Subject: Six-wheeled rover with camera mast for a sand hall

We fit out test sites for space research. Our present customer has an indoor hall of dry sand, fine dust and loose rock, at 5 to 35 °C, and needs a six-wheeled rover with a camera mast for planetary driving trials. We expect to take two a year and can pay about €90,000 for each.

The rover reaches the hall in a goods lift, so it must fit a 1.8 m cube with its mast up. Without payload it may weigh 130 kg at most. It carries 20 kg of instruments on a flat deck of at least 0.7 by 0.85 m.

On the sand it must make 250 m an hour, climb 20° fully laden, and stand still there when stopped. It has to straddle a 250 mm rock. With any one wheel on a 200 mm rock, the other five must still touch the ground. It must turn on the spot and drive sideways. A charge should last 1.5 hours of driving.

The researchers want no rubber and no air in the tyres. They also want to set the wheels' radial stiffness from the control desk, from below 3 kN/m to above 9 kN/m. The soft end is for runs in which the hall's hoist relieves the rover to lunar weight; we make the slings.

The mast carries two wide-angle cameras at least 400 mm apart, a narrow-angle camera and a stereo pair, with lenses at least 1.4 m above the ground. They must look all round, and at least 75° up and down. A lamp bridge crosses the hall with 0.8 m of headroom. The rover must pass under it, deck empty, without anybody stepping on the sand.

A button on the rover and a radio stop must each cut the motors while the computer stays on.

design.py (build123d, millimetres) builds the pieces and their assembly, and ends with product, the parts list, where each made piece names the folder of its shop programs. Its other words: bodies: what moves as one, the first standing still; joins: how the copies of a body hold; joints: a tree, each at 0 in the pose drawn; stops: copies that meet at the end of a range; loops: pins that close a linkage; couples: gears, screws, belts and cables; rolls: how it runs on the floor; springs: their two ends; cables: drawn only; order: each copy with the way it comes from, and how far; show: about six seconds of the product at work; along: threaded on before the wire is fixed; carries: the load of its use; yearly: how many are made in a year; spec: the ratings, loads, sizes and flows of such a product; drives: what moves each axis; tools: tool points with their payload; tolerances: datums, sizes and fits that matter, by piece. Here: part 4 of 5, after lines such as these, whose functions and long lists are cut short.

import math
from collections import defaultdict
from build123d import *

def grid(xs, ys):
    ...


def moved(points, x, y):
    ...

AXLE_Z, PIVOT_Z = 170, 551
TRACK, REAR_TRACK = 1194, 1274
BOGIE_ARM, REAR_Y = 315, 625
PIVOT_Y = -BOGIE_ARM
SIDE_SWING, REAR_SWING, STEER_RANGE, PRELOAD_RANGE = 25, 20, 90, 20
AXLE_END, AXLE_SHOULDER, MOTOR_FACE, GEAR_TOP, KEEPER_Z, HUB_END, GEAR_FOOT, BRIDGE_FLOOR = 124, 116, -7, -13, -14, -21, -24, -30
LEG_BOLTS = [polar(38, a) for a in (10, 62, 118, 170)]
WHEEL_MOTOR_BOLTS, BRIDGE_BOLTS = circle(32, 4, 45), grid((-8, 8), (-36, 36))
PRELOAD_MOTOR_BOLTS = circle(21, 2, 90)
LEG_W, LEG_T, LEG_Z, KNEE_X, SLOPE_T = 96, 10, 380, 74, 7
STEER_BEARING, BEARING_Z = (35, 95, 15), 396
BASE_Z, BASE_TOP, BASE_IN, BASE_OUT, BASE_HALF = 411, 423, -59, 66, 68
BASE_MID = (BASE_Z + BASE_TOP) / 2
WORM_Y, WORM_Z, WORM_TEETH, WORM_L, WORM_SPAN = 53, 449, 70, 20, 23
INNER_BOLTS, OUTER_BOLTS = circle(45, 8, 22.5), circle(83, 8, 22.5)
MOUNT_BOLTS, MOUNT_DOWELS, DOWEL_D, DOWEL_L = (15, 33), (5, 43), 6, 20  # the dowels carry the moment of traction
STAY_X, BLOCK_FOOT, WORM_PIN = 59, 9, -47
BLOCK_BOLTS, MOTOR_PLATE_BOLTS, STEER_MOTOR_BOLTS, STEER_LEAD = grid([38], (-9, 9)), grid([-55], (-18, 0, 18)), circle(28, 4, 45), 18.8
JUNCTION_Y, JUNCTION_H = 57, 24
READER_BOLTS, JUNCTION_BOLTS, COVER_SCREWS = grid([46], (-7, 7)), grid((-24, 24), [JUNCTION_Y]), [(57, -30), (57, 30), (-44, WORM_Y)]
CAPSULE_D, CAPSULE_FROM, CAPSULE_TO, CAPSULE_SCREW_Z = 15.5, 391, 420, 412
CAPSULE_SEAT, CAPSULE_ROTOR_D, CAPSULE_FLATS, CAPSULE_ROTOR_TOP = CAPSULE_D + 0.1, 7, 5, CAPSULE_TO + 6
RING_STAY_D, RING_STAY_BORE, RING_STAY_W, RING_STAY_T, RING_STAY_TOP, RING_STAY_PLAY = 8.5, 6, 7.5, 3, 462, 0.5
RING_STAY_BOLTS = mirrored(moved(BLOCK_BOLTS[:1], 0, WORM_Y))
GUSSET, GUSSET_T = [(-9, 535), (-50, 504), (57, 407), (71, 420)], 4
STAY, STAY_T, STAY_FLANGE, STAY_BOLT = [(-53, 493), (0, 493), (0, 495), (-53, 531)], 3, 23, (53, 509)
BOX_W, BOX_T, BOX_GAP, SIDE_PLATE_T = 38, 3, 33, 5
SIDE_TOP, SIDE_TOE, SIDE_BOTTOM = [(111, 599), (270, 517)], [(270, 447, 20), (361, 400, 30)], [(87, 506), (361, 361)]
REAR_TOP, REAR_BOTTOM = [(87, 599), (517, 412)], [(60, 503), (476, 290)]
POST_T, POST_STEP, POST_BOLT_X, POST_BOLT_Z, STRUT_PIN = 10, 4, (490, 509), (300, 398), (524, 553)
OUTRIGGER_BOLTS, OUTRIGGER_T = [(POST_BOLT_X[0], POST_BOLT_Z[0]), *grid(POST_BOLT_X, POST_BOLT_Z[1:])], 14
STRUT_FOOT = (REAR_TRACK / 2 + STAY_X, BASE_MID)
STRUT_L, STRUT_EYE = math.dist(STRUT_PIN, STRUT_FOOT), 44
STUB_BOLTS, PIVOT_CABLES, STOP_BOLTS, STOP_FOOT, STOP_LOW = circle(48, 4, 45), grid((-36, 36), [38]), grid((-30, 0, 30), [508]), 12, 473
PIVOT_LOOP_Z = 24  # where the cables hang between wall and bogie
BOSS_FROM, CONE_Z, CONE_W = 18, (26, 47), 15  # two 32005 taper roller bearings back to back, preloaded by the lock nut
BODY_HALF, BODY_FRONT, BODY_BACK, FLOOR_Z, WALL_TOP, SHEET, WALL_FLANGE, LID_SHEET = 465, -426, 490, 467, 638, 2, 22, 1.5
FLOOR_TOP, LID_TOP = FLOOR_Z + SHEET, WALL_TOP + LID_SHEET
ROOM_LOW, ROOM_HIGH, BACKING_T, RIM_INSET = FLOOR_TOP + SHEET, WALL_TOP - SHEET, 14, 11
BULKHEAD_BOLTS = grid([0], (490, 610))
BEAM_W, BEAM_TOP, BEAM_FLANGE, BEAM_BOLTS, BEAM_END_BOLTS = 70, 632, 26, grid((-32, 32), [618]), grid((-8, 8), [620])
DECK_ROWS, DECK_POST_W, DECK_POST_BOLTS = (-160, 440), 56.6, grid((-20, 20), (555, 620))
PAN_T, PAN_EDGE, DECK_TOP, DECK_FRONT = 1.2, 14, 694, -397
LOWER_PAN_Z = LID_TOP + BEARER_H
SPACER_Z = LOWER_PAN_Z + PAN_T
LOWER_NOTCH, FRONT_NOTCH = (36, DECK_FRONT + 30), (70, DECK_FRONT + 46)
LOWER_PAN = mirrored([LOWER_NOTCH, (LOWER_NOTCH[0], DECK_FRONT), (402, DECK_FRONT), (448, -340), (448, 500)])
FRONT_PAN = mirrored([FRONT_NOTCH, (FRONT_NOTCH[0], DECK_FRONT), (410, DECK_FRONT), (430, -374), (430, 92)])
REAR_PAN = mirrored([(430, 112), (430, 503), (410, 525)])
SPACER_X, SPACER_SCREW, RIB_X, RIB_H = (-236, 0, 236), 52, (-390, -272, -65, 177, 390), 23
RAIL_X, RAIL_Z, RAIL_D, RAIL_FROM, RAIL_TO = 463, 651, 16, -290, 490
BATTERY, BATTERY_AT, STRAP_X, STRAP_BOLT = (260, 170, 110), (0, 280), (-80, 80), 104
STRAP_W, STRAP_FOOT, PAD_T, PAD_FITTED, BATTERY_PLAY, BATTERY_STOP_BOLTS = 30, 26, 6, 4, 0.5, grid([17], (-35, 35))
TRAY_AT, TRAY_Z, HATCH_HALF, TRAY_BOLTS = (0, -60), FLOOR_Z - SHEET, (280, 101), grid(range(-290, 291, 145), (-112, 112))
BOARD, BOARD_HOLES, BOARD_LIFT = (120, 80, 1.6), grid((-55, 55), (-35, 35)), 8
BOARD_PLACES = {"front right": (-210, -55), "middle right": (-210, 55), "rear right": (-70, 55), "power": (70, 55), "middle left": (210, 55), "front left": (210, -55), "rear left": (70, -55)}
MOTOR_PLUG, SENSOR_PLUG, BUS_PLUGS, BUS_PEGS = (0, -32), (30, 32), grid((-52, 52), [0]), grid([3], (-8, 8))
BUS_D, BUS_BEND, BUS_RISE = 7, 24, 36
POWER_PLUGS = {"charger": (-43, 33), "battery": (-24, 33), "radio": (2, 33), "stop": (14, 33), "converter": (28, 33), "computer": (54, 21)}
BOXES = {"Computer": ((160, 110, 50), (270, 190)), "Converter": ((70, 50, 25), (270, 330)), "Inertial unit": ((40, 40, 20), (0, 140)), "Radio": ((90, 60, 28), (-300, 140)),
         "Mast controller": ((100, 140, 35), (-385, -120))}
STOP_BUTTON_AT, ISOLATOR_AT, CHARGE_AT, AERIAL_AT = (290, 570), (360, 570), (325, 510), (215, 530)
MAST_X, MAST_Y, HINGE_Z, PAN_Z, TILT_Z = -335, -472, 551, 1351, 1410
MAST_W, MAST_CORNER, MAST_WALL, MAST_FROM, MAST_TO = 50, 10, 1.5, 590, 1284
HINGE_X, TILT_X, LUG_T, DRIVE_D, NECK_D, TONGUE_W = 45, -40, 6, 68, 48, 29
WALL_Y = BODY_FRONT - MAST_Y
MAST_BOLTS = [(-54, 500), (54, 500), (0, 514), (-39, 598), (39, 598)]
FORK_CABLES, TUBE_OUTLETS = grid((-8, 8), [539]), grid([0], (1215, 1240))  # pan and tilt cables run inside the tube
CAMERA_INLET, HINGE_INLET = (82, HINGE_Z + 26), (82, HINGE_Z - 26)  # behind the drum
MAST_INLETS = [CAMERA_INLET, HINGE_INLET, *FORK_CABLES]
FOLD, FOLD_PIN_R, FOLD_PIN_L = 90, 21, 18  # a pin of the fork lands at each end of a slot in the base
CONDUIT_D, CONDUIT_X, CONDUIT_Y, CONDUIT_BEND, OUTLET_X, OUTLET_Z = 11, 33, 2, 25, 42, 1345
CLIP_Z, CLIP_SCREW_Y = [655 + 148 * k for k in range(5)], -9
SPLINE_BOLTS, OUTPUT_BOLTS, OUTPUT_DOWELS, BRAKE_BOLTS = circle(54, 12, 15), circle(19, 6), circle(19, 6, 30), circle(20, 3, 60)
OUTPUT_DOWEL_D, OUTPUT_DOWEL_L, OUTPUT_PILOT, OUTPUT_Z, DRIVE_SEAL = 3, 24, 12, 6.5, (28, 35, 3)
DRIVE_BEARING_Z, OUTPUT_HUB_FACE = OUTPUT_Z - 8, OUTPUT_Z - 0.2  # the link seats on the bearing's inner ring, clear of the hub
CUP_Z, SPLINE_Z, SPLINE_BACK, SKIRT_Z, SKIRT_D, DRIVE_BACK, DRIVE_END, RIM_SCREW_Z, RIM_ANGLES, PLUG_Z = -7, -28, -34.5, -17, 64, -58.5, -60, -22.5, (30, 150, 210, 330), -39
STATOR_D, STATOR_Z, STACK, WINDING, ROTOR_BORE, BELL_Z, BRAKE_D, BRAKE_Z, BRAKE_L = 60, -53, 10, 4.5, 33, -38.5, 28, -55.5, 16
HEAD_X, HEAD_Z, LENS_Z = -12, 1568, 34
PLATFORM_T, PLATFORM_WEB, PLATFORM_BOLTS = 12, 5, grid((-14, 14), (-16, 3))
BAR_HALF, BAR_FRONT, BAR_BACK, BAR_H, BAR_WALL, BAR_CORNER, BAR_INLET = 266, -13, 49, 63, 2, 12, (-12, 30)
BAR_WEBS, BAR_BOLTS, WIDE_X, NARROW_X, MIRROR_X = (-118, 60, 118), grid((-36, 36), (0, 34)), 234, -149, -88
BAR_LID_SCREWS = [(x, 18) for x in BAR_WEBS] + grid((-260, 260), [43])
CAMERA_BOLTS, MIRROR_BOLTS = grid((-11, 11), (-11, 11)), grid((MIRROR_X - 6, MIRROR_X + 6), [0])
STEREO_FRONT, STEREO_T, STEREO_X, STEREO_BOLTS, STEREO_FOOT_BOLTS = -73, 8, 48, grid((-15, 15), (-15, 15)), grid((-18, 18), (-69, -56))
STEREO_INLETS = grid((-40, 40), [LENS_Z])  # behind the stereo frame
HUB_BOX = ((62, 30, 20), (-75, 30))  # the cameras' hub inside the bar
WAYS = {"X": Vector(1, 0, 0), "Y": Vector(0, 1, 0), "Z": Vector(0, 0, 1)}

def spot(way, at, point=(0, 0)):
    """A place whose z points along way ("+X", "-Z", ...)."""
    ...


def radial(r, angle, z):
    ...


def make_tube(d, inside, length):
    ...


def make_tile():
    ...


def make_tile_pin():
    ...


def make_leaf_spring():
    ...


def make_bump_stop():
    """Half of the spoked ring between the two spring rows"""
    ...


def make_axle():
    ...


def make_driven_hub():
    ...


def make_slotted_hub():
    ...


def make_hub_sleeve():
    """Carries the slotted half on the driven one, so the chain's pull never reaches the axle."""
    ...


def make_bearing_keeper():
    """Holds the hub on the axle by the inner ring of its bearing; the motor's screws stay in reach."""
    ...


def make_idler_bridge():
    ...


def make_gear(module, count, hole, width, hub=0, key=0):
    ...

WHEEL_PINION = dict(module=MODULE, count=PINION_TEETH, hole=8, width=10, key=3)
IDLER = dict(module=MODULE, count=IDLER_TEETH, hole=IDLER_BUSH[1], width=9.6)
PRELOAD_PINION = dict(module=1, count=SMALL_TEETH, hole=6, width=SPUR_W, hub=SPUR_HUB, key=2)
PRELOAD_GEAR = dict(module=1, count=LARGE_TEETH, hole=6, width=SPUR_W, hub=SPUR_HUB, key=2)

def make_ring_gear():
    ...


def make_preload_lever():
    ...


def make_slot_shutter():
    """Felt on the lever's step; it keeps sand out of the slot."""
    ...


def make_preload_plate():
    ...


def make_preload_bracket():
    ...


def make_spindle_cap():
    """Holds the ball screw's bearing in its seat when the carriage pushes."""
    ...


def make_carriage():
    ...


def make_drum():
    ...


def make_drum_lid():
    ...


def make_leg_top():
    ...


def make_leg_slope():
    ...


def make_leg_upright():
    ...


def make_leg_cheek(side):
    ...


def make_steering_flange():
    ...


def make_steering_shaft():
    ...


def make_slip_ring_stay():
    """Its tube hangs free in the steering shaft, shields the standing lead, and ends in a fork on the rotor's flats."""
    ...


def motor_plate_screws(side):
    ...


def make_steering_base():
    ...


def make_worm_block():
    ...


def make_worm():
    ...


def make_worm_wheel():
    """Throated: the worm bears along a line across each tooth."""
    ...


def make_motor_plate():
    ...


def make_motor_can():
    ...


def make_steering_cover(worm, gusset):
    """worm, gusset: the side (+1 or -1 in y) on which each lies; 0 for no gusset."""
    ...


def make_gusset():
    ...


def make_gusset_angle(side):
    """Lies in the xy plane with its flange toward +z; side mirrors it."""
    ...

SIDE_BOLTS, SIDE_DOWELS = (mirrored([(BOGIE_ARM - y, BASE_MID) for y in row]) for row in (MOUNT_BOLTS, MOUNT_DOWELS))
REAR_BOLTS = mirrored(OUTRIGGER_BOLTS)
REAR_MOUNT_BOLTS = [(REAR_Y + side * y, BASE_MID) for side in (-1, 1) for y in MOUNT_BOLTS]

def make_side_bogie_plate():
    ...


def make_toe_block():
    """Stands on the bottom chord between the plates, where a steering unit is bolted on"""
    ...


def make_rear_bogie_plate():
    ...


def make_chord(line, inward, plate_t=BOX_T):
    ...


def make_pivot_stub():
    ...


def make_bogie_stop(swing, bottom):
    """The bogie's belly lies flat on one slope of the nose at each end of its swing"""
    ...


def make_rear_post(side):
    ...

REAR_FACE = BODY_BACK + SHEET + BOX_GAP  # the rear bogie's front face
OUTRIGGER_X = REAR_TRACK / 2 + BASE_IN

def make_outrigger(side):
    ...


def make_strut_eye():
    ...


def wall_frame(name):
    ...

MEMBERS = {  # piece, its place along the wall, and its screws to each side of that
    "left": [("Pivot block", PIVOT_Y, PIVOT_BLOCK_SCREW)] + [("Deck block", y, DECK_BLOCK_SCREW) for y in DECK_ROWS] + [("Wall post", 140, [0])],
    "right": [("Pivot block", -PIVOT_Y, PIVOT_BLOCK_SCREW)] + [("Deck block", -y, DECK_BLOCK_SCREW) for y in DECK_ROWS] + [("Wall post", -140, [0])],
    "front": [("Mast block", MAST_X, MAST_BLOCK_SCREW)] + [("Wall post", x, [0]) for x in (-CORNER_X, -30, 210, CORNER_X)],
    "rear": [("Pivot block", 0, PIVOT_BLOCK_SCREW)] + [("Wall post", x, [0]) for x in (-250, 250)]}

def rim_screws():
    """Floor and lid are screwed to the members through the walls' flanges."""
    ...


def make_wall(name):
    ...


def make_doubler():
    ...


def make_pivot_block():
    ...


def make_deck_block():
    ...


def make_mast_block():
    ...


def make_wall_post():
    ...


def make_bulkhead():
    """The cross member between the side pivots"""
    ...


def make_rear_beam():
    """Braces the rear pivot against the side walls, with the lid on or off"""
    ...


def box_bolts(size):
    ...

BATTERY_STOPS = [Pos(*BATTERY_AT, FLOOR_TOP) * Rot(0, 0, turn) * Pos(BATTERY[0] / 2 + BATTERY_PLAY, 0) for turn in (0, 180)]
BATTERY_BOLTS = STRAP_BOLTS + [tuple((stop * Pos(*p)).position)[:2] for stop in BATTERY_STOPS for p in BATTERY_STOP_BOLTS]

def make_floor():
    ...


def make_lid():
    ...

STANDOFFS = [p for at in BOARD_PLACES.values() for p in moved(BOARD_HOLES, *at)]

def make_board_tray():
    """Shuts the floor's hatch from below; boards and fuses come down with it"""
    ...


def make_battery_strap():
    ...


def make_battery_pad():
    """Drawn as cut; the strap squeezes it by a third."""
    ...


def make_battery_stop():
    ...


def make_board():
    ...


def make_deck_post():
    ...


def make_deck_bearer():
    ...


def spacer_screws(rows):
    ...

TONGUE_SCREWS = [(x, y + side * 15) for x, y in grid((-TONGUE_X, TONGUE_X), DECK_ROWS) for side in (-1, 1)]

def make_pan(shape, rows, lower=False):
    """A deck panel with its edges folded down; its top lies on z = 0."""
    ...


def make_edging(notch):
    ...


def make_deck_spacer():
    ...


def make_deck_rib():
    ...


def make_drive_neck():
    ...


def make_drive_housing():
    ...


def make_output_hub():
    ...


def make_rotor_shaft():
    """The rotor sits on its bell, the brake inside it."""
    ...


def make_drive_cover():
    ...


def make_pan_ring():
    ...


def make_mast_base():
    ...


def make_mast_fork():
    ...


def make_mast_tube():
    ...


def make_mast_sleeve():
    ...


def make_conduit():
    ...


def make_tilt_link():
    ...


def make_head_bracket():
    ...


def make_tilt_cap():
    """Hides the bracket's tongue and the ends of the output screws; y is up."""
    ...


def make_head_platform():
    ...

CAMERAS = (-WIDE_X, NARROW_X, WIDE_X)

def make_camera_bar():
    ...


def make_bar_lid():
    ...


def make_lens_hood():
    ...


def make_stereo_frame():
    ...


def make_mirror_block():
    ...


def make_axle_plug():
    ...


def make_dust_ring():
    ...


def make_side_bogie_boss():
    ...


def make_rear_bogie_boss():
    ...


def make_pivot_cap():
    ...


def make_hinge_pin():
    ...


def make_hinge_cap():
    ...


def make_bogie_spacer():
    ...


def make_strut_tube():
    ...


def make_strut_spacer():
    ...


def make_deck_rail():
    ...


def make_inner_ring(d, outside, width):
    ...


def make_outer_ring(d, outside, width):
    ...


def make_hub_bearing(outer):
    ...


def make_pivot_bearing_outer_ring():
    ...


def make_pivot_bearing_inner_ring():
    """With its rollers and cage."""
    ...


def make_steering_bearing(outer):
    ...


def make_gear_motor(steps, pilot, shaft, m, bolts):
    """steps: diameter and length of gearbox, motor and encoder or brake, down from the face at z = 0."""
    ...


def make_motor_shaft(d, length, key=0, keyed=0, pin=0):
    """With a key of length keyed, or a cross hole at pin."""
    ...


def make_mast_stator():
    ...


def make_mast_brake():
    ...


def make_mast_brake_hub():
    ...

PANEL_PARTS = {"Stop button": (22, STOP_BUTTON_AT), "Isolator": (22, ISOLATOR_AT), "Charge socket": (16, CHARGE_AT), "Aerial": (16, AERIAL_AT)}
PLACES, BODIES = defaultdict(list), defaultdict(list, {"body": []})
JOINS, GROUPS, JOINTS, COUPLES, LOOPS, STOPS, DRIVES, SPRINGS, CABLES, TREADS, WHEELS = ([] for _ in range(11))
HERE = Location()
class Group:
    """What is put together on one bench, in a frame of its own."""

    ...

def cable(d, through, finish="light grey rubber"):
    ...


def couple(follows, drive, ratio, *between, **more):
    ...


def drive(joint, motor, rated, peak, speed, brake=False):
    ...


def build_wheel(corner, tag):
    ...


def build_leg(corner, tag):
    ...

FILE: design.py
def build_corner(row, hand):
    """Steering unit, leg and wheel. A right one is a left one turned round, with its worm in the other barrel."""
    tag, side = f"{row} {hand}", 1 if hand == "left" else -1
    x, y = {"front": (TRACK / 2, -2 * BOGIE_ARM), "middle": (TRACK / 2, 0), "rear": (REAR_TRACK / 2, REAR_Y)}[row]
    bogie, leg, rotor = f"{'rear' if row == 'rear' else hand} bogie", f"leg {tag}", f"worm {tag}"
    g = Group(tag, Pos(side * x, y) * Rot(0, 0, 90 - 90 * side), bogie)
    spare = -side if row == "middle" else side  # the middle worms lie in the rear barrel, so that their motors pass behind the bogie, not through it
    g.spare, g.toward, worm_y = spare, side if row == "front" else -side, -spare * WORM_Y
    along = lambda at: spot("+X", at, (worm_y, WORM_Z))
    base = g.fit("Steering base")
    g.put([g.copy("Mount dowel", spot("-X", BASE_IN + DOWEL_L / 2, (g.toward * b, BASE_MID)), press=base) for b in MOUNT_DOWELS], "-X", 15)
    g.bearing("Steering bearing", Pos(0, 0, BEARING_Z), "-Z", 10, (bogie,), (leg,))
    g.screws("Cap", 4, 20, "-Z", BEARING_Z + 4, OUTER_BOLTS)
    spindle = g.aside("shaft", body=leg)
    shaft = spindle.fit("Steering shaft")
    spindle.put([spindle.copy("Steering slip ring"), spindle.copy("Steering slip ring rotor", HERE, bogie)], "-Z", 45)
    spindle.screws("Set", 3, 5, "+X", CAPSULE_D / 2 + 5, [(0, CAPSULE_SCREW_Z)])
    g.mount(spindle, "-Z", 70)
    g.fit("Steering encoder ring", Pos(0, 0, BASE_TOP), "+Z", 40, leg, glue=shaft)
    g.fit("Parallel key", HERE, "+X", 10, leg, press=shaft)
    g.fit("Steering encoder reader", Pos(0, 0, BASE_TOP), "+Z", 10)
    g.screws("Cap", 3, 12, "+Z", BASE_TOP + 7, READER_BOLTS)
    worm_wheel = g.fit("Worm wheel", Pos(0, 0, WORM_Z), "+Z", 30, leg)
    g.fit("Circlip", Pos(0, 0, WORM_Z + 5.05), "+Z", 10, leg, snap=shaft)
    cradle = g.aside("worm")  # its bearings stand face to face; the mesh is packed with synthetic worm gear grease
    worm = cradle.fit("Worm", along(0) * Rot(0, 0, 90 + 90 * spare), body=rotor)
    for way, turn, at in (("+X", 0, WORM_SPAN), ("-X", 180, -WORM_SPAN - 6)):
        pillow = cradle.copy("Worm block", Pos(0, worm_y) * Rot(0, 0, turn))
        cradle.bearing("Worm bearing", along(at), way, 35, (bogie, pillow), (rotor, worm))
        cradle.put([pillow], way, 35)
    g.mount(cradle, (0, -spare, 0))
    g.screws("Cap", 4, 16, "+Z", BASE_TOP + BLOCK_FOOT, [(end * a, worm_y + b) for a, b in BLOCK_BOLTS for end in (-1, 1)])
    can = g.aside("motor")
    can.fit("Motor plate", Pos(0, worm_y))
    can.fit("Motor can", along(0), "-X", 10)
    motor = can.motor("Steering motor", along(BASE_IN - 2), rotor, "-X", 95, 90 + 90 * spare)
    can.screws("Cap", 3, 12, "+X", BASE_IN + 5, moved(STEER_MOTOR_BOLTS, worm_y, WORM_Z))
    g.mount(can, "-X", 25)
    g.screws("Cap", 4, 20, "-Z", BASE_Z, motor_plate_screws(-spare))
    g.fit("Worm pin", spot("+Y", worm_y - 5, (WORM_PIN, WORM_Z)), (0, -spare, 0), 15, rotor, press=worm)
    g.fit("Junction", Pos(0, spare * JUNCTION_Y, BASE_TOP), "+Z")
    g.screws("Cap", 3, 8, "+Z", BASE_TOP + 3, [(a, spare * b) for a, b in JUNCTION_BOLTS])
    g.fit("Slip ring stay", Rot(0, 0, 90 - 90 * spare), "+Z", 45)
    g.screws("Cap", 4, 45, "+Z", RING_STAY_TOP, [(a, spare * b) for a, b in RING_STAY_BOLTS])
    cover = g.fit(f"Steering cover {tag}", HERE, "+Z", 60)  # bedded on a bead of silicone along its rim and slots
    g.screws("Tapping", 2.9, 16, "-Z", BASE_Z + 3, [(a, spare * b) for a, b in COVER_SCREWS])
    g.fit("Cover grommet", spot("-X", -50.7, (0, 462)), "-X", 10, snap=cover)
    cup = g.aside("flange", body=leg)
    cup.fit("Steering seal", Pos(0, 0, 402), "+Z", 10, press=cup.fit("Steering flange"))
    g.mount(cup, "-Z", 30)
    g.mount(build_leg(g, tag), "-Z", 20)
    g.screws("Cap", 4, 20, "-Z", LEG_Z + 4, INNER_BOLTS, leg)
    g.joint(f"steer {tag}", bogie, leg, (0, 0, BEARING_Z + 7), "+Z", [-STEER_RANGE, STEER_RANGE])
    g.joint(rotor, bogie, rotor, (0, worm_y, WORM_Z), "+X")
    couple(rotor, f"steer {tag}", -spare * WORM_TEETH, worm, worm_wheel)
    drive(f"steer {tag}", motor, 30, 45, 10.3)
    WHEELS.append((g, build_wheel(g, tag)))
    if row != "rear":
        stay = g.aside("gusset")
        outward, inward = ("+Y", "-Y")[::g.toward]
        gusset = stay.fit("Gusset", spot("-Y", g.toward * (BASE_HALF + GUSSET_T / 2) + GUSSET_T / 2))
        stay.fit(f"Gusset angle {'AB'[g.toward < 0]}", spot(inward, g.toward * BASE_HALF), inward, 20, weld=gusset)  # TIG lap seam
        g.mount(stay, (-0.66, 0, 0.75), 110)
        g.screws("Button", 5, 12, outward, g.toward * (BASE_HALF + GUSSET_T), [(STAY_X, BASE_MID)])
    junction = spare * JUNCTION_Y
    cable(5, g.run((8, junction, BASE_TOP + JUNCTION_H, "+Z"), (8, junction, 456, "+Z"), (5, spare * 40, 473, (-0.2, -spare, 0)), (1, spare * 15, 473, (-0.1, -spare, 0)), (0, 0, 458, "-Z"),
                   (0, 0, CAPSULE_ROTOR_TOP, "-Z")))
    cable(5, g.run((0, 0, CAPSULE_FROM, "-Z"), (15, 0, 376, "+X"), (64, 0, 377, "+X"), (84, 0, 366, (1, 0, -1)), (121, 0, 328, (1, 0, -1)), (127, 0, 312, "-Z"), (127, 0, AXLE_Z + 20, "-Z"), body=leg))
    lead = WORM_Z + STEER_LEAD
    cable(1.2, g.run((-19, junction - spare * 5, 436, "-X"), (-36, spare * 30, 438, (-1, -2 * spare, 0)), (-42, -spare * 22, 438, (0, -spare, 0)), (-42, -spare * 36, 452, "+Z"), (-42, -spare * 46, lead, (0, -spare, 0)),
                     (-48, worm_y, lead, "-X"), (-118, worm_y, lead, "-X")), "red rubber")
    cable(1.6, g.run((19, junction - spare * 5, 436, "+X"), (34, spare * 28, 428, (1, -3 * spare, 0)), (38, spare * 11, 427, (0, -spare, 0))), "blue rubber")
    return g

def build_bogie(rover, name, at):
    body, kind = f"{name} bogie", "Rear" if name == "rear" else "Side"
    swing, plate_t = (REAR_SWING, BOX_T) if name == "rear" else (SIDE_SWING, SIDE_PLATE_T)
    g = Group(name, wall_frame(name) * Pos(at, 0, SHEET), "body")
    g.steps, axis = rover.steps, Pos(0, PIVOT_Z)
    g.fit("Doubler", HERE, "+Z", 10)
    stub = g.fit("Pivot stub", axis, "+Z", 20)
    g.screws("Cap", 6, 20, "+Z", 6, moved(STUB_BOLTS, 0, PIVOT_Z))
    g.fit("Bogie angle sensor", axis * Pos(0, 0, 58), "+Z", 20, glue=stub)
    stop = g.fit(f"{kind} bogie stop", HERE, "+Z", 10)
    g.screws("Cap", 6, 25, "+Z", STOP_FOOT, STOP_BOLTS)
    g.put([g.copy("Pivot grommet", axis * Pos(*p), snap=f"{name.title()} wall-1") for p in PIVOT_CABLES], "+Z", 10)
    box = g.aside("bogie", body=body)
    inner = box.fit(f"{kind} bogie plate", Pos(0, 0, BOX_GAP))  # TIG welded in a jig; bearing seats and dowel holes are cut afterwards
    hub = box.fit(f"{kind} bogie boss", axis, "+Z", weld=inner)
    chords = box.put([box.copy(f"{kind} {chord} chord", Pos(0, 0, BOX_GAP + BOX_W - plate_t), weld=inner) for chord in ("top", "bottom")], "+Z")
    if name == "rear":
        packing = [box.copy("Bogie spacer", Pos(*p, BOX_GAP + BOX_T), weld=inner) for p in REAR_BOLTS]
    else:
        packing = [box.copy("Toe block", Pos(0, 0, BOX_GAP + BOX_W / 2) * Rot(0, turn, 0), weld=inner) for turn in (0, 180)]
    box.put(packing, "+Z")
    box.fit(f"{kind} bogie plate", Pos(0, 0, BOX_GAP + BOX_W - plate_t), "+Z", weld=[hub, *chords, *packing])
    for z, way in ((CONE_Z[0] + CONE_W, "-Z"), (CONE_Z[1], "+Z")):
        box.bearing("Pivot bearing", axis * spot(way, z), way, 30, (body, hub), ("body",))
    box.fit("Pivot seal", axis * Pos(0, 0, BOSS_FROM + 0.5), "-Z", 15, press=hub)
    g.mount(box, "+Z", 60)
    g.fit("Lock nut", axis * Pos(0, 0, 62), "+Z", 15)
    cap = g.aside("cap", axis, body)
    cap.fit("Magnet", Pos(0, 0, 71), "-Z", 15, glue=cap.fit("Pivot cap", press=hub))  # magnetised across its diameter
    g.mount(cap, "+Z", 15)
    g.joint(body, "body", body, (0, PIVOT_Z, BOX_GAP + 15), "+Z", [-swing, swing])
    STOPS.extend({"joint": body, "at": end, "between": [chords[1], stop]} for end in (swing, -swing))
    g.body = body
    return g


def board_point(name, x, y):
    return BOARD_PLACES[name][0] + TRAY_AT[0] + x, BOARD_PLACES[name][1] + TRAY_AT[1] + y, TRAY_Z + BOARD_LIFT + BOARD[2]


def socket(size, at, x=0, floor=FLOOR_TOP):
    return at[0] + x, at[1] - size[1] / 2 - 6, floor + size[2] - 9


def into_cover(corner):
    y = corner.spare * JUNCTION_Y
    return corner.run((-56, 0, 462, "+X"), (-45, 0, 462, "+X"), (-18, y / 2, 468, (1, 2 * corner.spare, 0)), (-8, y, BASE_TOP + JUNCTION_H, "-Z"))


def across_pivot(pivot, end):
    """A corner's cable leaves the wall and hangs behind the bogie, with slack for the whole swing"""
    x, z = end * PIVOT_CABLES[1][0], PIVOT_Z + PIVOT_CABLES[1][1]
    return (pivot.run((x, z, -30, "+Z"), (x, z, 1, "+Z"), (end * 41, 567, PIVOT_LOOP_Z, (end, -4, 0)), body="body")
            + pivot.run((end * 58, 525, PIVOT_LOOP_Z, (2 * end, -3, 0)), (end * 102, 507, PIVOT_LOOP_Z, (end, 0, 0))))


def fit_side_bogie(rover, hand):
    side = 1 if hand == "left" else -1
    g = build_bogie(rover, hand, side * PIVOT_Y)
    for row, end in (("front", -side), ("middle", side)):
        bolts = [p for p in SIDE_BOLTS if p[0] * end > 0]
        corner = build_corner(row, hand)
        g.mount(corner, "+Z", 100)
        g.screws("Button", 6, 50, "-Z", BOX_GAP, bolts)
        corner.steps, stay = rover.steps, [(corner.toward * STAY_BOLT[0], STAY_BOLT[1])]
        corner.screws("Button", 5, 16, "+X", BASE_IN + STAY_T, stay)
        corner.nuts(5, "-X", BASE_IN - SIDE_PLATE_T, stay)
        middle = BOX_GAP + BOX_W / 2
        cable(7, rover.run((*board_point(corner.name, *MOTOR_PLUG), "+Z"), (side * 240, -290 if row == "front" else -180, 560 + 20 * (row != "front"), "-Y"))
              + across_pivot(g, end) + g.run((end * 190, 510, middle, (3 * end, -1, 0)), (end * 275, 487, middle - 6, (3 * end, -1, 0))) + into_cover(corner))
    cable(2.5, rover.run((*board_point(f"front {hand}", *SENSOR_PLUG), "+Z"), (side * 355, -290, 530, "-Y")) + g.run((0, PIVOT_Z, -28, "+Z"), (0, PIVOT_Z, 58, "+Z"), body="body"), "blue rubber")


def fit_rear_bogie(rover):
    pivot = build_bogie(rover, "rear", 0)
    g, front = Group("rear", HERE, "rear bogie"), REAR_FACE - POST_T
    g.steps = rover.steps
    for hand, side in (("left", 1), ("right", -1)):
        outward = "+X" if side > 0 else "-X"
        g.fit(f"{hand.title()} rear post", spot("+Y", REAR_FACE) * Rot(0, 0, 180), "-Y", 10)
        g.fit(f"{hand.title()} outrigger", HERE, "+Y", 10)
        for x, face, length in zip(POST_BOLT_X, (front + POST_STEP, front), (55, 60)):
            g.screws("Cap", 6, length, "-Y", face, [(side * a, z) for a, z in OUTRIGGER_BOLTS if a == x])
        corner = build_corner("rear", hand)
        g.mount(corner, outward, 100)
        g.screws("Cap", 6, 25, "-X" if side > 0 else "+X", side * (OUTRIGGER_X - OUTRIGGER_T), REAR_MOUNT_BOLTS)
        top, foot = (Vector(side * x, front - 3, z) for x, z in (STRUT_PIN, STRUT_FOOT))
        ends = [Location(Plane(a, (b - a).cross(WAYS["Y"]), b - a)) for a, b in ((top, foot), (foot, top))]
        strut = g.aside(f"{hand} strut")
        tube = strut.fit("Strut tube", ends[0] * Pos(0, 0, STRUT_EYE))
        for end in ends:
            strut.fit("Strut eye", end, -end.z_axis.direction, 20, glue=tube)
        g.fit("Strut spacer", spot("+Y", front, (foot.X, foot.Z)), "-Y", 10)
        g.mount(strut, "-Y", 15)
        g.screws("Button", 5, 16, "-Y", front - 6, [(top.X, top.Z)])
        g.screws("Cap", 5, 60, "-Y", front - 6, [(foot.X, foot.Z)])
        x, z, middle = -side * PIVOT_CABLES[1][0], PIVOT_Z + PIVOT_CABLES[1][1], BOX_GAP + BOX_W / 2
        cable(7, rover.run((*board_point(corner.name, *MOTOR_PLUG), "+Z"), (-x, 200, z + 6, "+Y")) + across_pivot(pivot, -side)
              + pivot.run((-side * 190, 505, middle, (-2 * side, -1, 0)), (-side * 230, 479, 70, (-2 * side, -1, 1.3)), (-side * 300, 460, 85, (-side, -0.2, 0)))
              + corner.run((-130, -side * 8, 455, (1, side * 0.3, 0.1))) + into_cover(corner))
    cable(2.5, rover.run((*board_point("rear right", *SENSOR_PLUG), "+Z"), (0, 220, 590, "+Y"), (0, 420, 590, "+Y")) + pivot.run((0, PIVOT_Z, -25, "+Z"), (0, PIVOT_Z, 58, "+Z"), body="body"), "blue rubber")


def build_body():
    g = Group("rover", HERE, "body")
    floor = g.fit("Floor", Pos(0, 0, FLOOR_Z))
    g.put([g.copy("Clinch nut", Pos(*p, FLOOR_TOP), press=floor) for p in moved(TRAY_BOLTS, *TRAY_AT)], "+Z", 10)
    bulkhead, end = g.fit("Bulkhead", spot("-Y", PIVOT_Y + 20), "+Z"), BODY_HALF - 2 * SHEET - BACKING_T
    for way, side in (("+X", 1), ("-X", -1)):
        g.fit("Wall grommet", spot(way, side * (end + SHEET), (PIVOT_Y, PIVOT_Z)), way, 10, snap=bulkhead)
    for name, members in MEMBERS.items():
        side = g.aside(f"{name} wall", wall_frame(name))
        wall = side.fit(f"{name.title()} wall")
        side.put([side.copy(member, Pos(at, 0)) for member, at, _ in members], "-Z", 30)
        if name == "front":
            side.put([side.copy("Wall grommet", Pos(*p), snap=wall) for p in moved(MAST_INLETS, MAST_X, 0)], "+Z", 10)
        if name == "rear":
            side.fit("Rear beam", wall_frame(name).inverse(), "-Z", 30)
            side.screws("Cap", 5, 12, "-Z", -2 * SHEET - BACKING_T, BEAM_BOLTS)
        if name == "right":
            for part, (_, (y, z)) in PANEL_PARTS.items():
                side.fit(part, Pos(-y, z), "+Z", 60)
                side.fit(f"{part} nut", spot("-Z", -SHEET, (-y, z)), "-Z", 60)
        g.mount(side, tuple(side.way("+Z")), 30 + BEAM_W)
    g.screws("Button", 4, 12, "-Z", FLOOR_Z, rim_screws())
    for way, side in (("-X", 1), ("+X", -1)):
        g.screws("Cap", 5, 12, way, side * end, moved(BULKHEAD_BOLTS, PIVOT_Y, 0))
        g.steps[-1]["travel"] += WALL_FLANGE
        g.screws("Cap", 5, 12, way, side * end, moved(BEAM_END_BOLTS, DECK_ROWS[1], 0))
        g.put(g.steps.pop()["put"], [(-side * 2 * WALL_FLANGE, 0, 0), (0, 0, -BEAM_FLANGE), (0, -BEAM_W, 0), (0, 0, 70)])  # from under the beam
    return g


def fit_electrics(g):
    tray = g.aside("tray", Pos(*TRAY_AT, TRAY_Z))
    plate = tray.fit("Board tray")
    tray.put([tray.copy("Standoff", Pos(*p), press=plate) for p in STANDOFFS], "-Z", 10)
    tray.put([tray.copy("Power board" if name == "power" else "Driver board", Pos(*at, BOARD_LIFT)) for name, at in BOARD_PLACES.items()], "+Z", 10)
    tray.screws("Button", 3, 6, "+Z", BOARD_LIFT + BOARD[2], STANDOFFS)
    g.mount(tray, "-Z", 60)  # its leads have slack to lower it by a hand's length
    g.screws("Button", 4, 8, "-Z", TRAY_Z, moved(TRAY_BOLTS, *TRAY_AT))
    g.fit("Battery", Pos(*BATTERY_AT, FLOOR_TOP), "+Z", 180)
    g.put([g.copy("Battery stop", place) for place in BATTERY_STOPS], "+Z", 180)
    for k, x in enumerate(STRAP_X, 1):
        strap = g.aside(f"strap {k}", Pos(x, BATTERY_AT[1], FLOOR_TOP))
        strap.fit("Battery pad", Pos(0, 0, BATTERY[2] + PAD_FITTED), "-Z", 130, glue=strap.fit("Battery strap", spot("+X", STRAP_W / 2)))
        g.mount(strap, "+Z", 180)
    g.put([g.copy(name, Pos(*at, FLOOR_TOP)) for name, (_, at) in BOXES.items()], "+Z", 180)
    g.screws("Button", 4, 10, "-Z", FLOOR_Z, BATTERY_BOLTS)
    g.screws("Button", 4, 8, "-Z", FLOOR_Z, [p for size, at in BOXES.values() for p in moved(box_bolts(size), *at)])
    g.nuts(4, "+Z", FLOOR_TOP + SHEET, BATTERY_BOLTS)


def fit_deck(rover):
    rover.fit("Lid", Pos(0, 0, WALL_TOP), "+Z", 20)
    rover.screws("Button", 4, 12, "+Z", LID_TOP, rim_screws())
    g = rover.aside("deck")
    pan = g.fit("Lower deck", Pos(0, 0, SPACER_Z))
    g.fit("Lower edging", Pos(0, 0, LOWER_PAN_Z), "-Z", weld=pan)  # TIG stitches
    g.put([g.copy("Deck spacer", Pos(*p, SPACER_Z)) for p in grid(SPACER_X, DECK_ROWS)] + [g.copy("Deck rib", Pos(x, 0, SPACER_Z), glue=pan) for x in RIB_X], "+Z")
    g.screws("Button", 4, 10, "-Z", LOWER_PAN_Z, spacer_screws(DECK_ROWS))
    posts = defaultdict(list)
    for k, y in enumerate(DECK_ROWS, 1):
        bearer = g.aside(f"bearer {k}", Pos(0, y))
        bearer.fit("Deck bearer", Pos(0, 0, LID_TOP))
        for side, way in ((1, "+X"), (-1, "-X")):
            posts[side].append(bearer.fit("Deck post", Rot(0, 0, 90 - 90 * side), way))
        g.mount(bearer, "-Z")
    g.screws("Button", 5, 12, "+Z", SPACER_Z, TONGUE_SCREWS)
    g.put([g.copy("Deck rail", spot("+Y", RAIL_FROM, (side * RAIL_X, RAIL_Z)), glue=posts[side]) for side in posts], "-Y", 750)
    front = g.aside("front", Pos(0, 0, DECK_TOP))
    front.fit("Front edging", Pos(0, 0, -PAN_T), "-Z", weld=front.fit("Front deck"))
    g.mount(front, "+Z")
    g.fit("Rear deck", Pos(0, 0, DECK_TOP), "+Z")
    g.screws("Button", 4, 10, "+Z", DECK_TOP, spacer_screws(DECK_ROWS))
    rover.mount(g, "+Z", 110)
    for side, way in ((1, "+X"), (-1, "-X")):
        rover.screws("Button", 5, 16, way, side * (BODY_HALF + 5), [p for y in DECK_ROWS for p in moved(DECK_POST_BOLTS, y, 0)])


def fit_stator(g, cup, rotor, outside, screw):
    """Fills a drive's cup, in the drive's frame."""
    g.bearing("Rear rotor bearing", Pos(0, 0, DRIVE_BACK), "+Z", 50, (g.body, cup), (rotor,))
    g.put([g.copy("Mast brake", Pos(0, 0, BRAKE_Z)), g.copy("Mast brake hub", Pos(0, 0, BRAKE_Z), rotor)], "+Z", 50)
    g.screws("Countersunk", 3, screw, "-Z", outside, BRAKE_BOLTS)
    stator = g.fit("Mast stator", HERE, "+Z", 50, glue=cup)
    g.fit("Drive connector", HERE, "+X", 10, press=cup)  # it screws in
    cable(3, g.run((25, 0, PLUG_Z + 2, "+X"), (30.5, 0, PLUG_Z + 1, "+X")), "red rubber")
    cable(0.8, g.run((BRAKE_D / 2, 0, BRAKE_Z + 0.4, "+X"), (20, 0, DRIVE_BACK + 0.5, "+X"), (28, 0, DRIVE_BACK + 0.5, "+X"), (29.5, 0, DRIVE_BACK + 1.3, "+X"), (34.2, 0, DRIVE_BACK + 1.5, "+X")), "blue rubber")
    return stator


def fit_mast_drive(host, name, place, fixed, moving, span, speed, stator=None):
    """stator: where another piece is the motor's cup."""
    g, rotor = host.aside(name, place, fixed), f"{name} rotor"
    g.steps = host.steps
    neck = g.aside("neck")
    neck.fit("Drive seal", Pos(0, 0, OUTPUT_Z + 0.5), "+Z", 10, press=neck.fit("Drive neck"))
    g.mount(neck, "-Z", 20)
    g.bearing("Drive bearing", Pos(0, 0, DRIVE_BEARING_Z), "-Z", 20, (fixed,), (moving,))
    output = g.aside("output", body=moving)
    hub = output.fit("Output hub")
    output.put([output.copy("Output dowel", Pos(*p, CUP_Z - 2.8), press=hub) for p in OUTPUT_DOWELS], "+Z", 25)  # they carry the torque
    output.bearing("Front rotor bearing", Pos(0, 0, CUP_Z), "-Z", 10, (moving, hub), (rotor,))
    output.fit("Drive encoder ring", Pos(0, 0, -6), "-Z", 10, glue=hub)
    g.mount(output, "-Z", 25)
    case = g.aside("housing")
    case.fit("Drive encoder reader", Pos(0, 0, -6), "+Z", 10, glue=case.fit("Drive housing"))
    g.mount(case, "-Z", 15)
    flexspline = g.fit("Flexspline", HERE, "-Z", 40, moving)
    g.screws("Cap", 4, 25, "-Z", CUP_Z - 3, OUTPUT_BOLTS, moving)
    g.fit("Circular spline", HERE, "-Z")
    g.screws("Cap", 3, 40, "-Z", SPLINE_BACK, SPLINE_BOLTS)
    spindle = g.aside("rotor", body=rotor)
    magnets = spindle.fit("Mast rotor", Pos(0, 0, STATOR_Z), "-Z", 25, glue=spindle.fit("Rotor shaft"))
    generator = spindle.fit("Wave generator", HERE, "+Z")
    spindle.screws("Set", 3, 5, "+X", 7.5, [(0, SPLINE_Z + 3)])
    g.mount(spindle, "-Z")
    if not stator:
        cover = g.aside("cover")
        stator = fit_stator(cover, cover.fit("Drive cover"), rotor, DRIVE_END, 10)
        g.mount(cover, "-Z", 50)
        fit_rim_screws(g)
    g.joint(name, fixed, moving, (0, 0, OUTPUT_Z - 4), "+Z", span)
    g.joint(rotor, fixed, rotor, (0, 0, DRIVE_BACK + 1.5), "+Z")
    couple(rotor, name, -120, generator, flexspline, unit=True)
    drive(name, [stator, magnets], 42, 70, speed, brake=True)  # 0.5 N m x 120 at 70 percent; the peak is the reducer's
    cable(1.2, g.run((18, 0, -4.5, "+X"), (34, 0, -4.5, "+X"), (38, 0, -9, "-Z"), (38, 0, -20.5, "-Z")))
    return g


def fit_rim_screws(g):
    for angle in RIM_ANGLES:
        g.screws_at("Button", 3, 8, [radial(DRIVE_D / 2, angle, RIM_SCREW_Z)])


def build_head(mast):
    g = mast.aside("head", Pos(HEAD_X, 0, HEAD_Z), "head")
    g.fit("Head bracket")
    stem = TILT_X + 11 - HEAD_X
    g.fit("Tilt cap", spot("+X", stem, (0, TILT_Z - HEAD_Z)), "-Z")
    g.screws("Set", 3, 8, "+Y", TONGUE_W / 2 + 8, [(stem + 3.5, TILT_Z - HEAD_Z)])
    g.fit("Head platform", HERE, "+Z", 10)
    g.screws("Countersunk", 4, 20, "+Z", 0, PLATFORM_BOLTS)
    bar = g.aside("bar")
    housing = bar.fit("Camera bar")
    bar.put([bar.copy("Camera", spot("-Y", BAR_FRONT + BAR_WALL, (x, LENS_Z))) for x in (-WIDE_X, WIDE_X)], [(0, 17, 0), (0, 0, 60)])
    bar.fit("Narrow camera", spot("-Y", BAR_FRONT + BAR_WALL, (NARROW_X, LENS_Z)), [(0, 24, 0), (0, 0, 60)])
    bar.screws("Button", 3, 8, "-Y", BAR_FRONT, [p for x in (-WIDE_X, WIDE_X) for p in moved(CAMERA_BOLTS, x, LENS_Z)])
    bar.fit("Lens hood", spot("-Y", BAR_FRONT, (NARROW_X, LENS_Z)), "-Y", 20)
    bar.screws("Cap", 3, 10, "-Y", BAR_FRONT - 2, moved(CAMERA_BOLTS, NARROW_X, LENS_Z))
    bar.fit("Mirror block", HERE, "-Z", 10)
    bar.screws("Cap", 3, 8, "+Z", BAR_WALL, MIRROR_BOLTS)
    bar.fit("Camera hub", Pos(*HUB_BOX[1], BAR_WALL), "+Z", 70)
    bar.screws("Button", 4, 8, "-Z", 0, moved(box_bolts(HUB_BOX[0]), *HUB_BOX[1]))
    bar.fit("Wall grommet", spot("+Y", BAR_BACK, BAR_INLET), "+Y", 10, snap=housing)
    bar.put([bar.copy("Wall grommet", spot("-Y", BAR_FRONT, p), snap=housing) for p in STEREO_INLETS], "-Y", 10)
    g.mount(bar, "+Z", 20)
    g.screws("Cap", 4, 20, "-Z", -PLATFORM_T, BAR_BOLTS)
    g.nuts(4, "+Z", BAR_WALL, BAR_BOLTS)
    g.fit("Bar lid", Pos(0, 0, BAR_H), "+Z", 10)
    g.screws("Button", 3, 8, "+Z", BAR_H + SHEET, BAR_LID_SCREWS)
    stereo = g.aside("stereo")
    stereo.fit("Stereo frame")
    stereo.put([stereo.copy("Stereo camera", spot("-Y", STEREO_FRONT + STEREO_T, (x, LENS_Z))) for x in (-STEREO_X, STEREO_X)], "+Y")
    stereo.screws("Countersunk", 3, 12, "-Y", STEREO_FRONT, [p for x in (-STEREO_X, STEREO_X) for p in moved(STEREO_BOLTS, x, LENS_Z)])
    g.mount(stereo, "+Z", 70)
    g.screws("Cap", 4, 12, "-Z", -PLATFORM_WEB, STEREO_FOOT_BOLTS)
    port = lambda k: (HUB_BOX[1][0] + 11 * k, HUB_BOX[1][1], BAR_WALL + HUB_BOX[0][2], "-Z")
    for k, x, z in zip((-1, -2, 0), CAMERAS, (53, 48, 53)):
        way = (-math.copysign(1, x), 0, 0)
        cable(3, g.run((x, 17, LENS_Z, "+Y"), (x + way[0] * 20, 31, z, way), (port(k)[0] - way[0] * 16, 31, z, way), port(k)), "black rubber")
    for k, (x, z) in enumerate(STEREO_INLETS, 1):
        cable(3, g.run((math.copysign(STEREO_X, x), -35, z, "+Y"), (x, BAR_FRONT - 1, z, "+Y"), (x, -5, z, "+Y"), (port(k)[0] + 10, 20, 40, (-1, 1, 0)), port(k)), "black rubber")
    return g


def fit_mast(rover):
    g = rover.aside("mast", Pos(MAST_X, MAST_Y), "mast")
    base, axis = g.fit("Mast base", body="body"), spot("+X", 0, (0, HINGE_Z))
    fork = g.fit("Mast fork", HERE, "-Y", 70)
    fit_mast_drive(g, "mast hinge", Location(Plane((HINGE_X, 0, HINGE_Z), (0, 0, -1), (-1, 0, 0))), "body", "mast", [-FOLD, 0], 3)
    pin = g.fit("Fold stop pin", spot("-X", 9.5 - MAST_W / 2, (0, HINGE_Z + FOLD_PIN_R)), "-X", 30, press=fork)
    STOPS.extend({"joint": "mast hinge", "at": end, "between": [pin, base]} for end in (-FOLD, 0))
    g.bearing("Hinge bearing", axis * Pos(0, 0, -36), "-X", 20, ("body", base), ("mast",))
    g.fit("Hinge pin", axis, "-X", 30, press=fork)
    g.fit("Hinge cap", axis, "-X", 10, "body", press=base)
    tube = g.fit("Mast tube", HERE, "+Z", 30, glue=fork)
    pan_place = Pos(0, 0, PAN_Z) * Rot(0, 0, 180)
    cup = g.aside("sleeve", pan_place)
    stator = fit_stator(cup, cup.fit("Mast sleeve", pan_place.inverse(), glue=tube), "pan rotor", MAST_TO - PAN_Z, 16)
    g.mount(cup, "+Z", 30)
    g.put([g.copy("Mast grommet", spot("+Y", MAST_W / 2, p), snap=tube) for p in TUBE_OUTLETS], "+Y", 10)
    top = g.aside("top", body="pan link")
    top.fit("Tilt link")
    head = build_head(g)
    top.mount(head, "+X", 10)
    top.fit("Pan ring", pan_place, "-Z", 10, "mast")
    pan = fit_mast_drive(top, "pan", pan_place, "mast", "pan link", [-180, 180], 8, stator)
    fit_mast_drive(top, "tilt", Location(Plane((TILT_X, 0, TILT_Z), (0, 0, -1), (1, 0, 0))), "pan link", "head", [-90, 90], 8)
    g.mount(top, "+Z", 50)
    pan.steps = g.steps
    fit_rim_screws(pan)
    rover.mount(g, "-Y")
    g.steps = rover.steps
    g.screws("Cap", 6, 20, "-Y", WALL_Y - 6, MAST_BOLTS, "body")
    conduit = g.aside("conduit")
    pipe = conduit.fit("Conduit", Pos(0, CONDUIT_Y))
    conduit.put([conduit.copy("Conduit clip", Pos(0, 0, z), clamp=pipe) for z in CLIP_Z], "-X", 20)
    g.mount(conduit, "+X", 20)
    g.screws("Tapping", 2.9, 6.5, "+X", MAST_W / 2 + 2.2, grid([CLIP_SCREW_Y], CLIP_Z))
    pipe_run = [(106, 593, "-X"), (CONDUIT_X + CONDUIT_BEND, 593, "-X"), (CONDUIT_X, 593 + CONDUIT_BEND, "+Z"), (CONDUIT_X, 1252, "+Z"), (OUTLET_X, 1293, "+Z"), (OUTLET_X, OUTLET_Z, "+Z")]
    to_wall = lambda box, plug, at, x=-360: (rover.run((*socket(*BOXES[box], plug), "-Y"), (x + plug, PIVOT_Y + 25, at[1], "-Y"))
                                             + g.run(*[(at[0], WALL_Y + y, at[1], "-Y") for y in (24, -2)], body="body"))
    # Camera and tilt cables hang in loops behind the mast, for half a turn of the head either way; a loop beside the hinge drum lets the camera cable follow the fold
    cable(6, to_wall("Computer", 4, CAMERA_INLET, -120) + g.run((101, 25, 580, "+X"), (131, 31, 576, "+X"), body="body")
          + g.run((150, 14.5, 585.5, (0, -7, 4)), (131, -2, 595, "-X"), *[(x, CONDUIT_Y, z, way) for x, z, way in pipe_run], (30, 28, 1372, (-1, 1.5, 0)), (8, 52, 1325, "-Z"), (-14, 54, 1255, "-X"), (-36, 50, 1305, "+Z"))
          + g.run((-34, 46, 1385, "+Z"), (-30, 86, 1445, "+Z"), body="pan link")
          + head.run((-8, 32, -80, "+Z"), (BAR_INLET[0], 66, -8, (0, 1, 2)), *[(BAR_INLET[0], BAR_BACK + y, BAR_INLET[1], "-Y") for y in (2, -4)], (HUB_BOX[1][0] + HUB_BOX[0][0] / 2, 24, 17, "-X")))
    up_tube = [to_wall("Mast controller", plug, at) + g.run((at[0] / 2, 0, HINGE_Z + 10, "+Z"), (at[0] / 2, 0, z - 25, "+Z"), (x, MAST_W / 2 - 3, z, "+Y"), (x, MAST_W / 2 + 2, z, "+Y"))
               for plug, at, (x, z) in zip((-9, -3), FORK_CABLES, TUBE_OUTLETS)]
    plug_r = DRIVE_D / 2 + 4.6
    cable(5.5, up_tube[0] + g.run((4, 48, 1190, "-Z"), (-22, 60, 1140, "-X"), (-46, 60, 1200, "+Z"), (-46, 58, 1305, "+Z"))
          + g.run((-64, 44, 1366, (-1, -0.4, 0)), (-104, 32, 1369, "-X"), (-120, 16, 1371, "-Y"), (TILT_X + DRIVE_BACK, 0, TILT_Z - plug_r, "+X"), body="pan link"))
    cable(5.5, up_tube[1] + g.run((-18, 43, 1240, "-X"), (-plug_r, 22, 1255, (0, -1, 1)), (-plug_r, 0, PAN_Z + DRIVE_BACK, "+Z")))
    cable(5.5, to_wall("Mast controller", 3, HINGE_INLET) + g.run((106, 30, 520, "+X"), (124, 15, 515, "-Y"), (HINGE_X - DRIVE_BACK, 0, HINGE_Z - plug_r, "-X"), body="body"))


def fit_wheels(rover):
    """The wheels go on last, with the rover on a stand."""
    for corner, wheel in WHEELS:
        corner.steps = rover.steps
        corner.mount(wheel, "-X", 20)
        corner.screws("Cap", 5, 12, "+X", AXLE_END + LEG_T - 5, moved(LEG_BOLTS, 0, AXLE_Z), wheel.body)


def wire_body(g):
    panel = lambda at, depth, y=0: (depth - BODY_HALF, at[0] + y, at[1])
    power = lambda plug, x=0: board_point("power", POWER_PLUGS[plug][0] + x, POWER_PLUGS[plug][1])
    cable(5, g.run((*socket(BATTERY, BATTERY_AT, -8), "-Y"), (-170, 165, 572, "-X"), (*panel(ISOLATOR_AT, 40, 5), "-X")), "red rubber")
    cable(5, g.run((*panel(ISOLATOR_AT, 40, -5), "+X"), (-220, 160, 550, (1, -1, 0)), (*power("battery", 3.6), "-Z")), "red rubber")
    cable(5, g.run((*socket(BATTERY, BATTERY_AT, 8), "-Y"), (*power("battery", -3.6), "-Z")), "black rubber")
    cable(6, g.run((*power("charger"), "+Z"), (-230, 185, 525, (-1, 1, 0)), (*panel(CHARGE_AT, 18), "-X")), "black rubber")
    cable(4, g.run((*power("stop"), "+Z"), (-200, 150, 590, (-1, 1, 0)), (*panel(STOP_BUTTON_AT, 47), "-X")), "yellow rubber")
    cable(4, g.run((*power("radio"), "+Z"), (-200, 70, 530, "-X"), (*socket(*BOXES["Radio"], 6), "+Y")), "yellow rubber")
    cable(5, g.run((*power("converter"), "+Z"), (170, 180, 520, "+Y"), (220, 270, 495, "+X"), (*socket(*BOXES["Converter"], -6), "+Y")), "black rubber")
    cable(5, g.run((*socket(*BOXES["Converter"], 6), "-Y"), (340, 270, 495, "+X"), (375, 190, 500, "-Y"), (330, 100, 510, "-X"), (*socket(*BOXES["Computer"], 9), "+Y")), "black rubber")
    cable(3, g.run((*socket(*BOXES["Computer"], -9), "-Y"), (100, 90, 490, "-X"), (*socket(*BOXES["Inertial unit"]), "+Y")), "blue rubber")
    cable(4, g.run((*socket(*BOXES["Computer"], -5), "-Y"), (0, 75, 500, "-X"), (-260, 75, 492, "-X"), (*socket(*BOXES["Radio"]), "+Y")), "blue rubber")
    cable(3, g.run((*socket(*BOXES["Radio"], -7), "-Y"), (-375, 130, 510, "+Y"), (*panel(AERIAL_AT, 16), "-X")), "black rubber")
    cable(4, g.run((*socket(*BOXES["Computer"]), "-Y"), (*power("computer"), "-Z")), "blue rubber")
    cable(BUS_D, g.run((*board_point("front right", *BUS_PLUGS[0]), "+Z"), (-285, -160, 525, (-1, -2, 0)), (-340, -232, 505, "-X"), (*socket(*BOXES["Mast controller"], 9), "+Y")), "black rubber")
    links = [("power", 1, "middle left", 0), ("middle left", 1, "front left", 1), ("front left", 0, "rear left", 1),
             ("power", 0, "rear right", 1), ("rear right", 0, "middle right", 1), ("middle right", 0, "front right", 1)]
    for a, out, b, into in links:  # two chains of 24 V, in 2.5 mm2 cores, and CAN; a 120 ohm plug, not drawn, ends each
        start, end = Vector(board_point(a, *BUS_PLUGS[out])), Vector(board_point(b, *BUS_PLUGS[into]))
        along, half = (end - start).normalized(), max((end - start).length / 2, BUS_BEND)
        arch = (start + end) / 2 + (0, 0, BUS_RISE)
        cable(BUS_D, g.run((*start, "+Z"), (*(arch - along * half), "+Z"), (*(arch + (0, 0, half)), along), (*(arch + along * half), "-Z"), (*end, "-Z")), "black rubber")


ROVER = build_body()
fit_side_bogie(ROVER, "left")
fit_side_bogie(ROVER, "right")
fit_rear_bogie(ROVER)
fit_electrics(ROVER)
wire_body(ROVER)
fit_deck(ROVER)
fit_mast(ROVER)
fit_wheels(ROVER)


def copies(name, shape):
    return [place * shape for place in PLACES[name]]


if __name__ == "__main__":
    assembly = Compound(children=[
        *copies("Axle", make_axle()),  # Axle
        *copies("Idler bridge", make_idler_bridge()),  # Idler bridge
        *copies("Driven hub", make_driven_hub()),  # Driven hub
        *copies("Slotted hub", make_slotted_hub()),  # Slotted hub
        *copies("Drum", make_drum()),  # Drum
        *copies("Drum lid", make_drum_lid()),  # Drum lid
        *copies("Worm block", make_worm_block()),  # Worm block
        *copies("Motor can", make_motor_can()),  # Motor can
        *copies("Left rear post", make_rear_post(-1)),  # Left rear post
        *copies("Right rear post", make_rear_post(1)),  # Right rear post
        *copies("Left outrigger", make_outrigger(1)),  # Left outrigger
        *copies("Right outrigger", make_outrigger(-1)),  # Right outrigger
        *copies("Strut tube", make_strut_tube()),  # Strut tube
        *copies("Drive neck", make_drive_neck()),  # Drive neck
        *copies("Drive housing", make_drive_housing()),  # Drive housing
        *copies("Rotor shaft", make_rotor_shaft()),  # Rotor shaft
        *copies("Drive cover", make_drive_cover()),  # Drive cover
        *copies("Pan ring", make_pan_ring()),  # Pan ring
        *copies("Hinge cap", make_hinge_cap()),  # Hinge cap
        *copies("Mast base", make_mast_base()),  # Mast base
        *copies("Mast fork", make_mast_fork()),  # Mast fork
        *copies("Mast sleeve", make_mast_sleeve()),  # Mast sleeve
        *copies("Tilt link", make_tilt_link()),  # Tilt link
        *copies("Tilt cap", make_tilt_cap()),  # Tilt cap
        *copies("Stereo frame", make_stereo_frame()),  # Stereo frame

        *copies("Mirror block", make_mirror_block()),  # Mirror block
        *copies("Leg top", make_leg_top()),  # Leg top
        *copies("Leg slope", make_leg_slope()),  # Leg slope
        *copies("Rear leg upright", make_leg_upright()),  # Rear leg upright
        *copies("Leg cheek A", make_leg_cheek(1)),  # Leg cheek A
        *copies("Leg cheek B", make_leg_cheek(-1)),  # Leg cheek B
        *copies("Steering flange", make_steering_flange()),  # Steering flange
        *copies("Steering base", make_steering_base()),  # Steering base
        *copies("Motor plate", make_motor_plate()),  # Motor plate
        *copies("Pivot cap", make_pivot_cap()),  # Pivot cap
        *copies("Rear bogie boss", make_rear_bogie_boss()),  # Rear bogie boss
        *copies("Strut eye", make_strut_eye()),  # Strut eye
        *copies("Strut spacer", make_strut_spacer()),  # Strut spacer
        *copies("Side bogie stop", make_bogie_stop(SIDE_SWING, SIDE_BOTTOM)),  # Side bogie stop
        *copies("Rear bogie stop", make_bogie_stop(REAR_SWING, REAR_BOTTOM)),  # Rear bogie stop
        *copies("Deck post", make_deck_post()),  # Deck post
        *copies("Deck spacer", make_deck_spacer()),  # Deck spacer
        *copies("Camera bar", make_camera_bar()),  # Camera bar
        *copies("Pivot block", make_pivot_block()),  # Pivot block
        *copies("Deck block", make_deck_block()),  # Deck block
        *copies("Mast block", make_mast_block()),  # Mast block
        *copies("Wall post", make_wall_post()),  # Wall post
        *copies("Bogie spacer", make_bogie_spacer()),  # Bogie spacer
        *copies("Leg upright", make_leg_upright()),  # Leg upright
        *copies("Lens hood", make_lens_hood()),  # Lens hood
        *copies("Side bogie boss", make_side_bogie_boss()),  # Side bogie boss
        *copies("Toe block", make_toe_block()),  # Toe block
        *copies("Head bracket", make_head_bracket()),  # Head bracket
        *copies("Head platform", make_head_platform()),  # Head platform
        *copies("Hub sleeve", make_hub_sleeve()),  # Hub sleeve
        *copies("Preload plate", make_preload_plate()),  # Preload plate
        *copies("Preload bracket", make_preload_bracket()),  # Preload bracket
        *copies("Spindle cap", make_spindle_cap()),  # Spindle cap
        *copies("Output hub", make_output_hub()),  # Output hub
        *copies("Gusset", make_gusset()),  # Gusset
        *copies("Gusset angle A", make_gusset_angle(1)),  # Gusset angle A
        *copies("Gusset angle B", make_gusset_angle(-1)),  # Gusset angle B
        *copies("Rear bogie plate", make_rear_bogie_plate()),  # Rear bogie plate
        *copies("Rear top chord", make_chord(REAR_TOP, -1)),  # Rear top chord
        *copies("Rear bottom chord", make_chord(REAR_BOTTOM, 1)),  # Rear bottom chord
        *copies("Left wall", make_wall("left")),  # Left wall
        *copies("Right wall", make_wall("right")),  # Right wall
        *copies("Front wall", make_wall("front")),  # Front wall
        *copies("Rear wall", make_wall("rear")),  # Rear wall
        *copies("Doubler", make_doubler()),  # Doubler
        *copies("Floor", make_floor()),  # Floor
        *copies("Lid", make_lid()),  # Lid
        *copies("Lower deck", make_pan(LOWER_PAN, DECK_ROWS, lower=True)),  # Lower deck
        *copies("Front deck", make_pan(FRONT_PAN, DECK_ROWS[:1])),  # Front deck
        *copies("Rear deck", make_pan(REAR_PAN, DECK_ROWS[1:])),  # Rear deck
        *copies("Lower edging", make_edging(LOWER_NOTCH)),  # Lower edging
        *copies("Front edging", make_edging(FRONT_NOTCH)),  # Front edging
        *copies("Bar lid", make_bar_lid()),  # Bar lid
        *copies("Side bogie plate", make_side_bogie_plate()),  # Side bogie plate
        *copies("Side top chord", make_chord(SIDE_TOP, -1, SIDE_PLATE_T)),  # Side top chord
        *copies("Side bottom chord", make_chord(SIDE_BOTTOM, 1, SIDE_PLATE_T)),  # Side bottom chord
        *copies("Bulkhead", make_bulkhead()),  # Bulkhead
        *copies("Board tray", make_board_tray()),  # Board tray
        *copies("Battery strap", make_battery_strap()),  # Battery strap
        *copies("Battery stop", make_battery_stop()),  # Battery stop
        *copies("Battery pad", make_battery_pad()),  # Battery pad
        *copies("Rear beam", make_rear_beam()),  # Rear beam
        *copies("Bump stop", make_bump_stop()),  # Bump stop
        *copies("Tile", make_tile()),  # Tile
        *copies("Deck bearer", make_deck_bearer()),  # Deck bearer
        *copies("Deck rib", make_deck_rib()),  # Deck rib
        *copies("Deck rail", make_deck_rail()),  # Deck rail
        *copies("Mast tube", make_mast_tube()),  # Mast tube
        *copies("Conduit", make_conduit()),  # Conduit
        *copies("Leaf spring", make_leaf_spring()),  # Leaf spring
        *copies("Tile pin", make_tile_pin()),  # Tile pin
        *copies("Bearing keeper", make_bearing_keeper()),  # Bearing keeper
        *copies("Steering shaft", make_steering_shaft()),  # Steering shaft
        *copies("Slip ring stay", make_slip_ring_stay()),  # Slip ring stay
        *copies("Hinge pin", make_hinge_pin()),  # Hinge pin
        *copies("Preload pinion", make_gear(**PRELOAD_PINION)),  # Preload pinion
        *copies("Wheel pinion", make_gear(**WHEEL_PINION)),  # Wheel pinion
        *copies("Ring gear", make_ring_gear()),  # Ring gear
        *copies("Worm", make_worm()),  # Worm
        *copies("Pivot stub", make_pivot_stub()),  # Pivot stub
        *copies("Preload lever", make_preload_lever()),  # Preload lever
        *copies("Carriage", make_carriage()),  # Carriage
        *copies("Idler gear", make_gear(**IDLER)),  # Idler gear
        *copies("Worm wheel", make_worm_wheel()),  # Worm wheel
        *copies("Preload gear", make_gear(**PRELOAD_GEAR)),  # Preload gear
        *copies("Slot shutter", make_slot_shutter()),  # Slot shutter
        *copies("Axle plug", make_axle_plug()),  # Axle plug
        *copies("Dust ring", make_dust_ring()),  # Dust ring
        *copies("Steering cover front left", make_steering_cover(-1, 1)),  # Steering cover front left
        *copies("Steering cover front right", make_steering_cover(1, -1)),  # Steering cover front right
        *copies("Steering cover middle left", make_steering_cover(1, -1)),  # Steering cover middle left
        *copies("Steering cover middle right", make_steering_cover(-1, 1)),  # Steering cover middle right
        *copies("Steering cover rear left", make_steering_cover(-1, 0)),  # Steering cover rear left
        *copies("Steering cover rear right", make_steering_cover(1, 0)),  # Steering cover rear right
        *copies("Driver board", make_board()),  # Driver board
        *copies("Power board", make_board()),  # Power board
        *copies("Hub bearing outer ring", make_hub_bearing(True)),  # Hub bearing outer ring
        *copies("Hub bearing inner ring", make_hub_bearing(False)),  # Hub bearing inner ring
        *copies("Steering bearing outer ring", make_steering_bearing(True)),  # Steering bearing outer ring
        *copies("Steering bearing inner ring", make_steering_bearing(False)),  # Steering bearing inner ring
        *copies("Drive bearing outer ring", make_outer_ring(25, 41, 8)),  # Drive bearing outer ring
        *copies("Drive bearing inner ring", make_inner_ring(25, 41, 8)),  # Drive bearing inner ring
        *copies("Spindle bearing outer ring", make_outer_ring(6, 24, 15)),  # Spindle bearing outer ring
        *copies("Spindle bearing inner ring", make_inner_ring(6, 24, 15)),  # Spindle bearing inner ring
        *copies("Worm bearing outer ring", make_outer_ring(10, 22, 6)),  # Worm bearing outer ring
        *copies("Worm bearing inner ring", make_inner_ring(10, 22, 6)),  # Worm bearing inner ring
        *copies("Pivot bearing outer ring", make_pivot_bearing_outer_ring()),  # Pivot bearing outer ring
        *copies("Pivot bearing inner ring", make_pivot_bearing_inner_ring()),  # Pivot bearing inner ring
        *copies("Hinge bearing outer ring", make_outer_ring(15, 32, 9)),  # Hinge bearing outer ring
        *copies("Hinge bearing inner ring", make_inner_ring(15, 32, 9)),  # Hinge bearing inner ring
        *copies("Wheel motor", make_gear_motor([(42, 55), (36, 42), (30, 17)], (25, 2.5), 8, 4, WHEEL_MOTOR_BOLTS)),  # Wheel motor
        *copies("Wheel motor shaft", make_motor_shaft(8, 17, 3, 9)),  # Wheel motor shaft
        *copies("Steering motor", make_gear_motor([(36, 62), (15, 5)], (22, 2), 6, 3, STEER_MOTOR_BOLTS)),  # Steering motor
        *copies("Steering motor shaft", make_motor_shaft(6, 21, pin=WORM_PIN - BASE_IN + 2)),  # Steering motor shaft
        *copies("Preload motor", make_gear_motor([(28, 36), (27, 30), (24, 8)], (12, 2), 6, 3, PRELOAD_MOTOR_BOLTS)),  # Preload motor
        *copies("Preload motor shaft", make_motor_shaft(6, 12, 2, 4.5)),  # Preload motor shaft
        *copies("Mast stator", make_mast_stator()),  # Mast stator
        *copies("Mast rotor", make_tube(41.8, ROTOR_BORE, STACK)),  # Mast rotor
        *copies("Mast brake", make_mast_brake()),  # Mast brake
        *copies("Mast brake hub", make_mast_brake_hub()),  # Mast brake hub
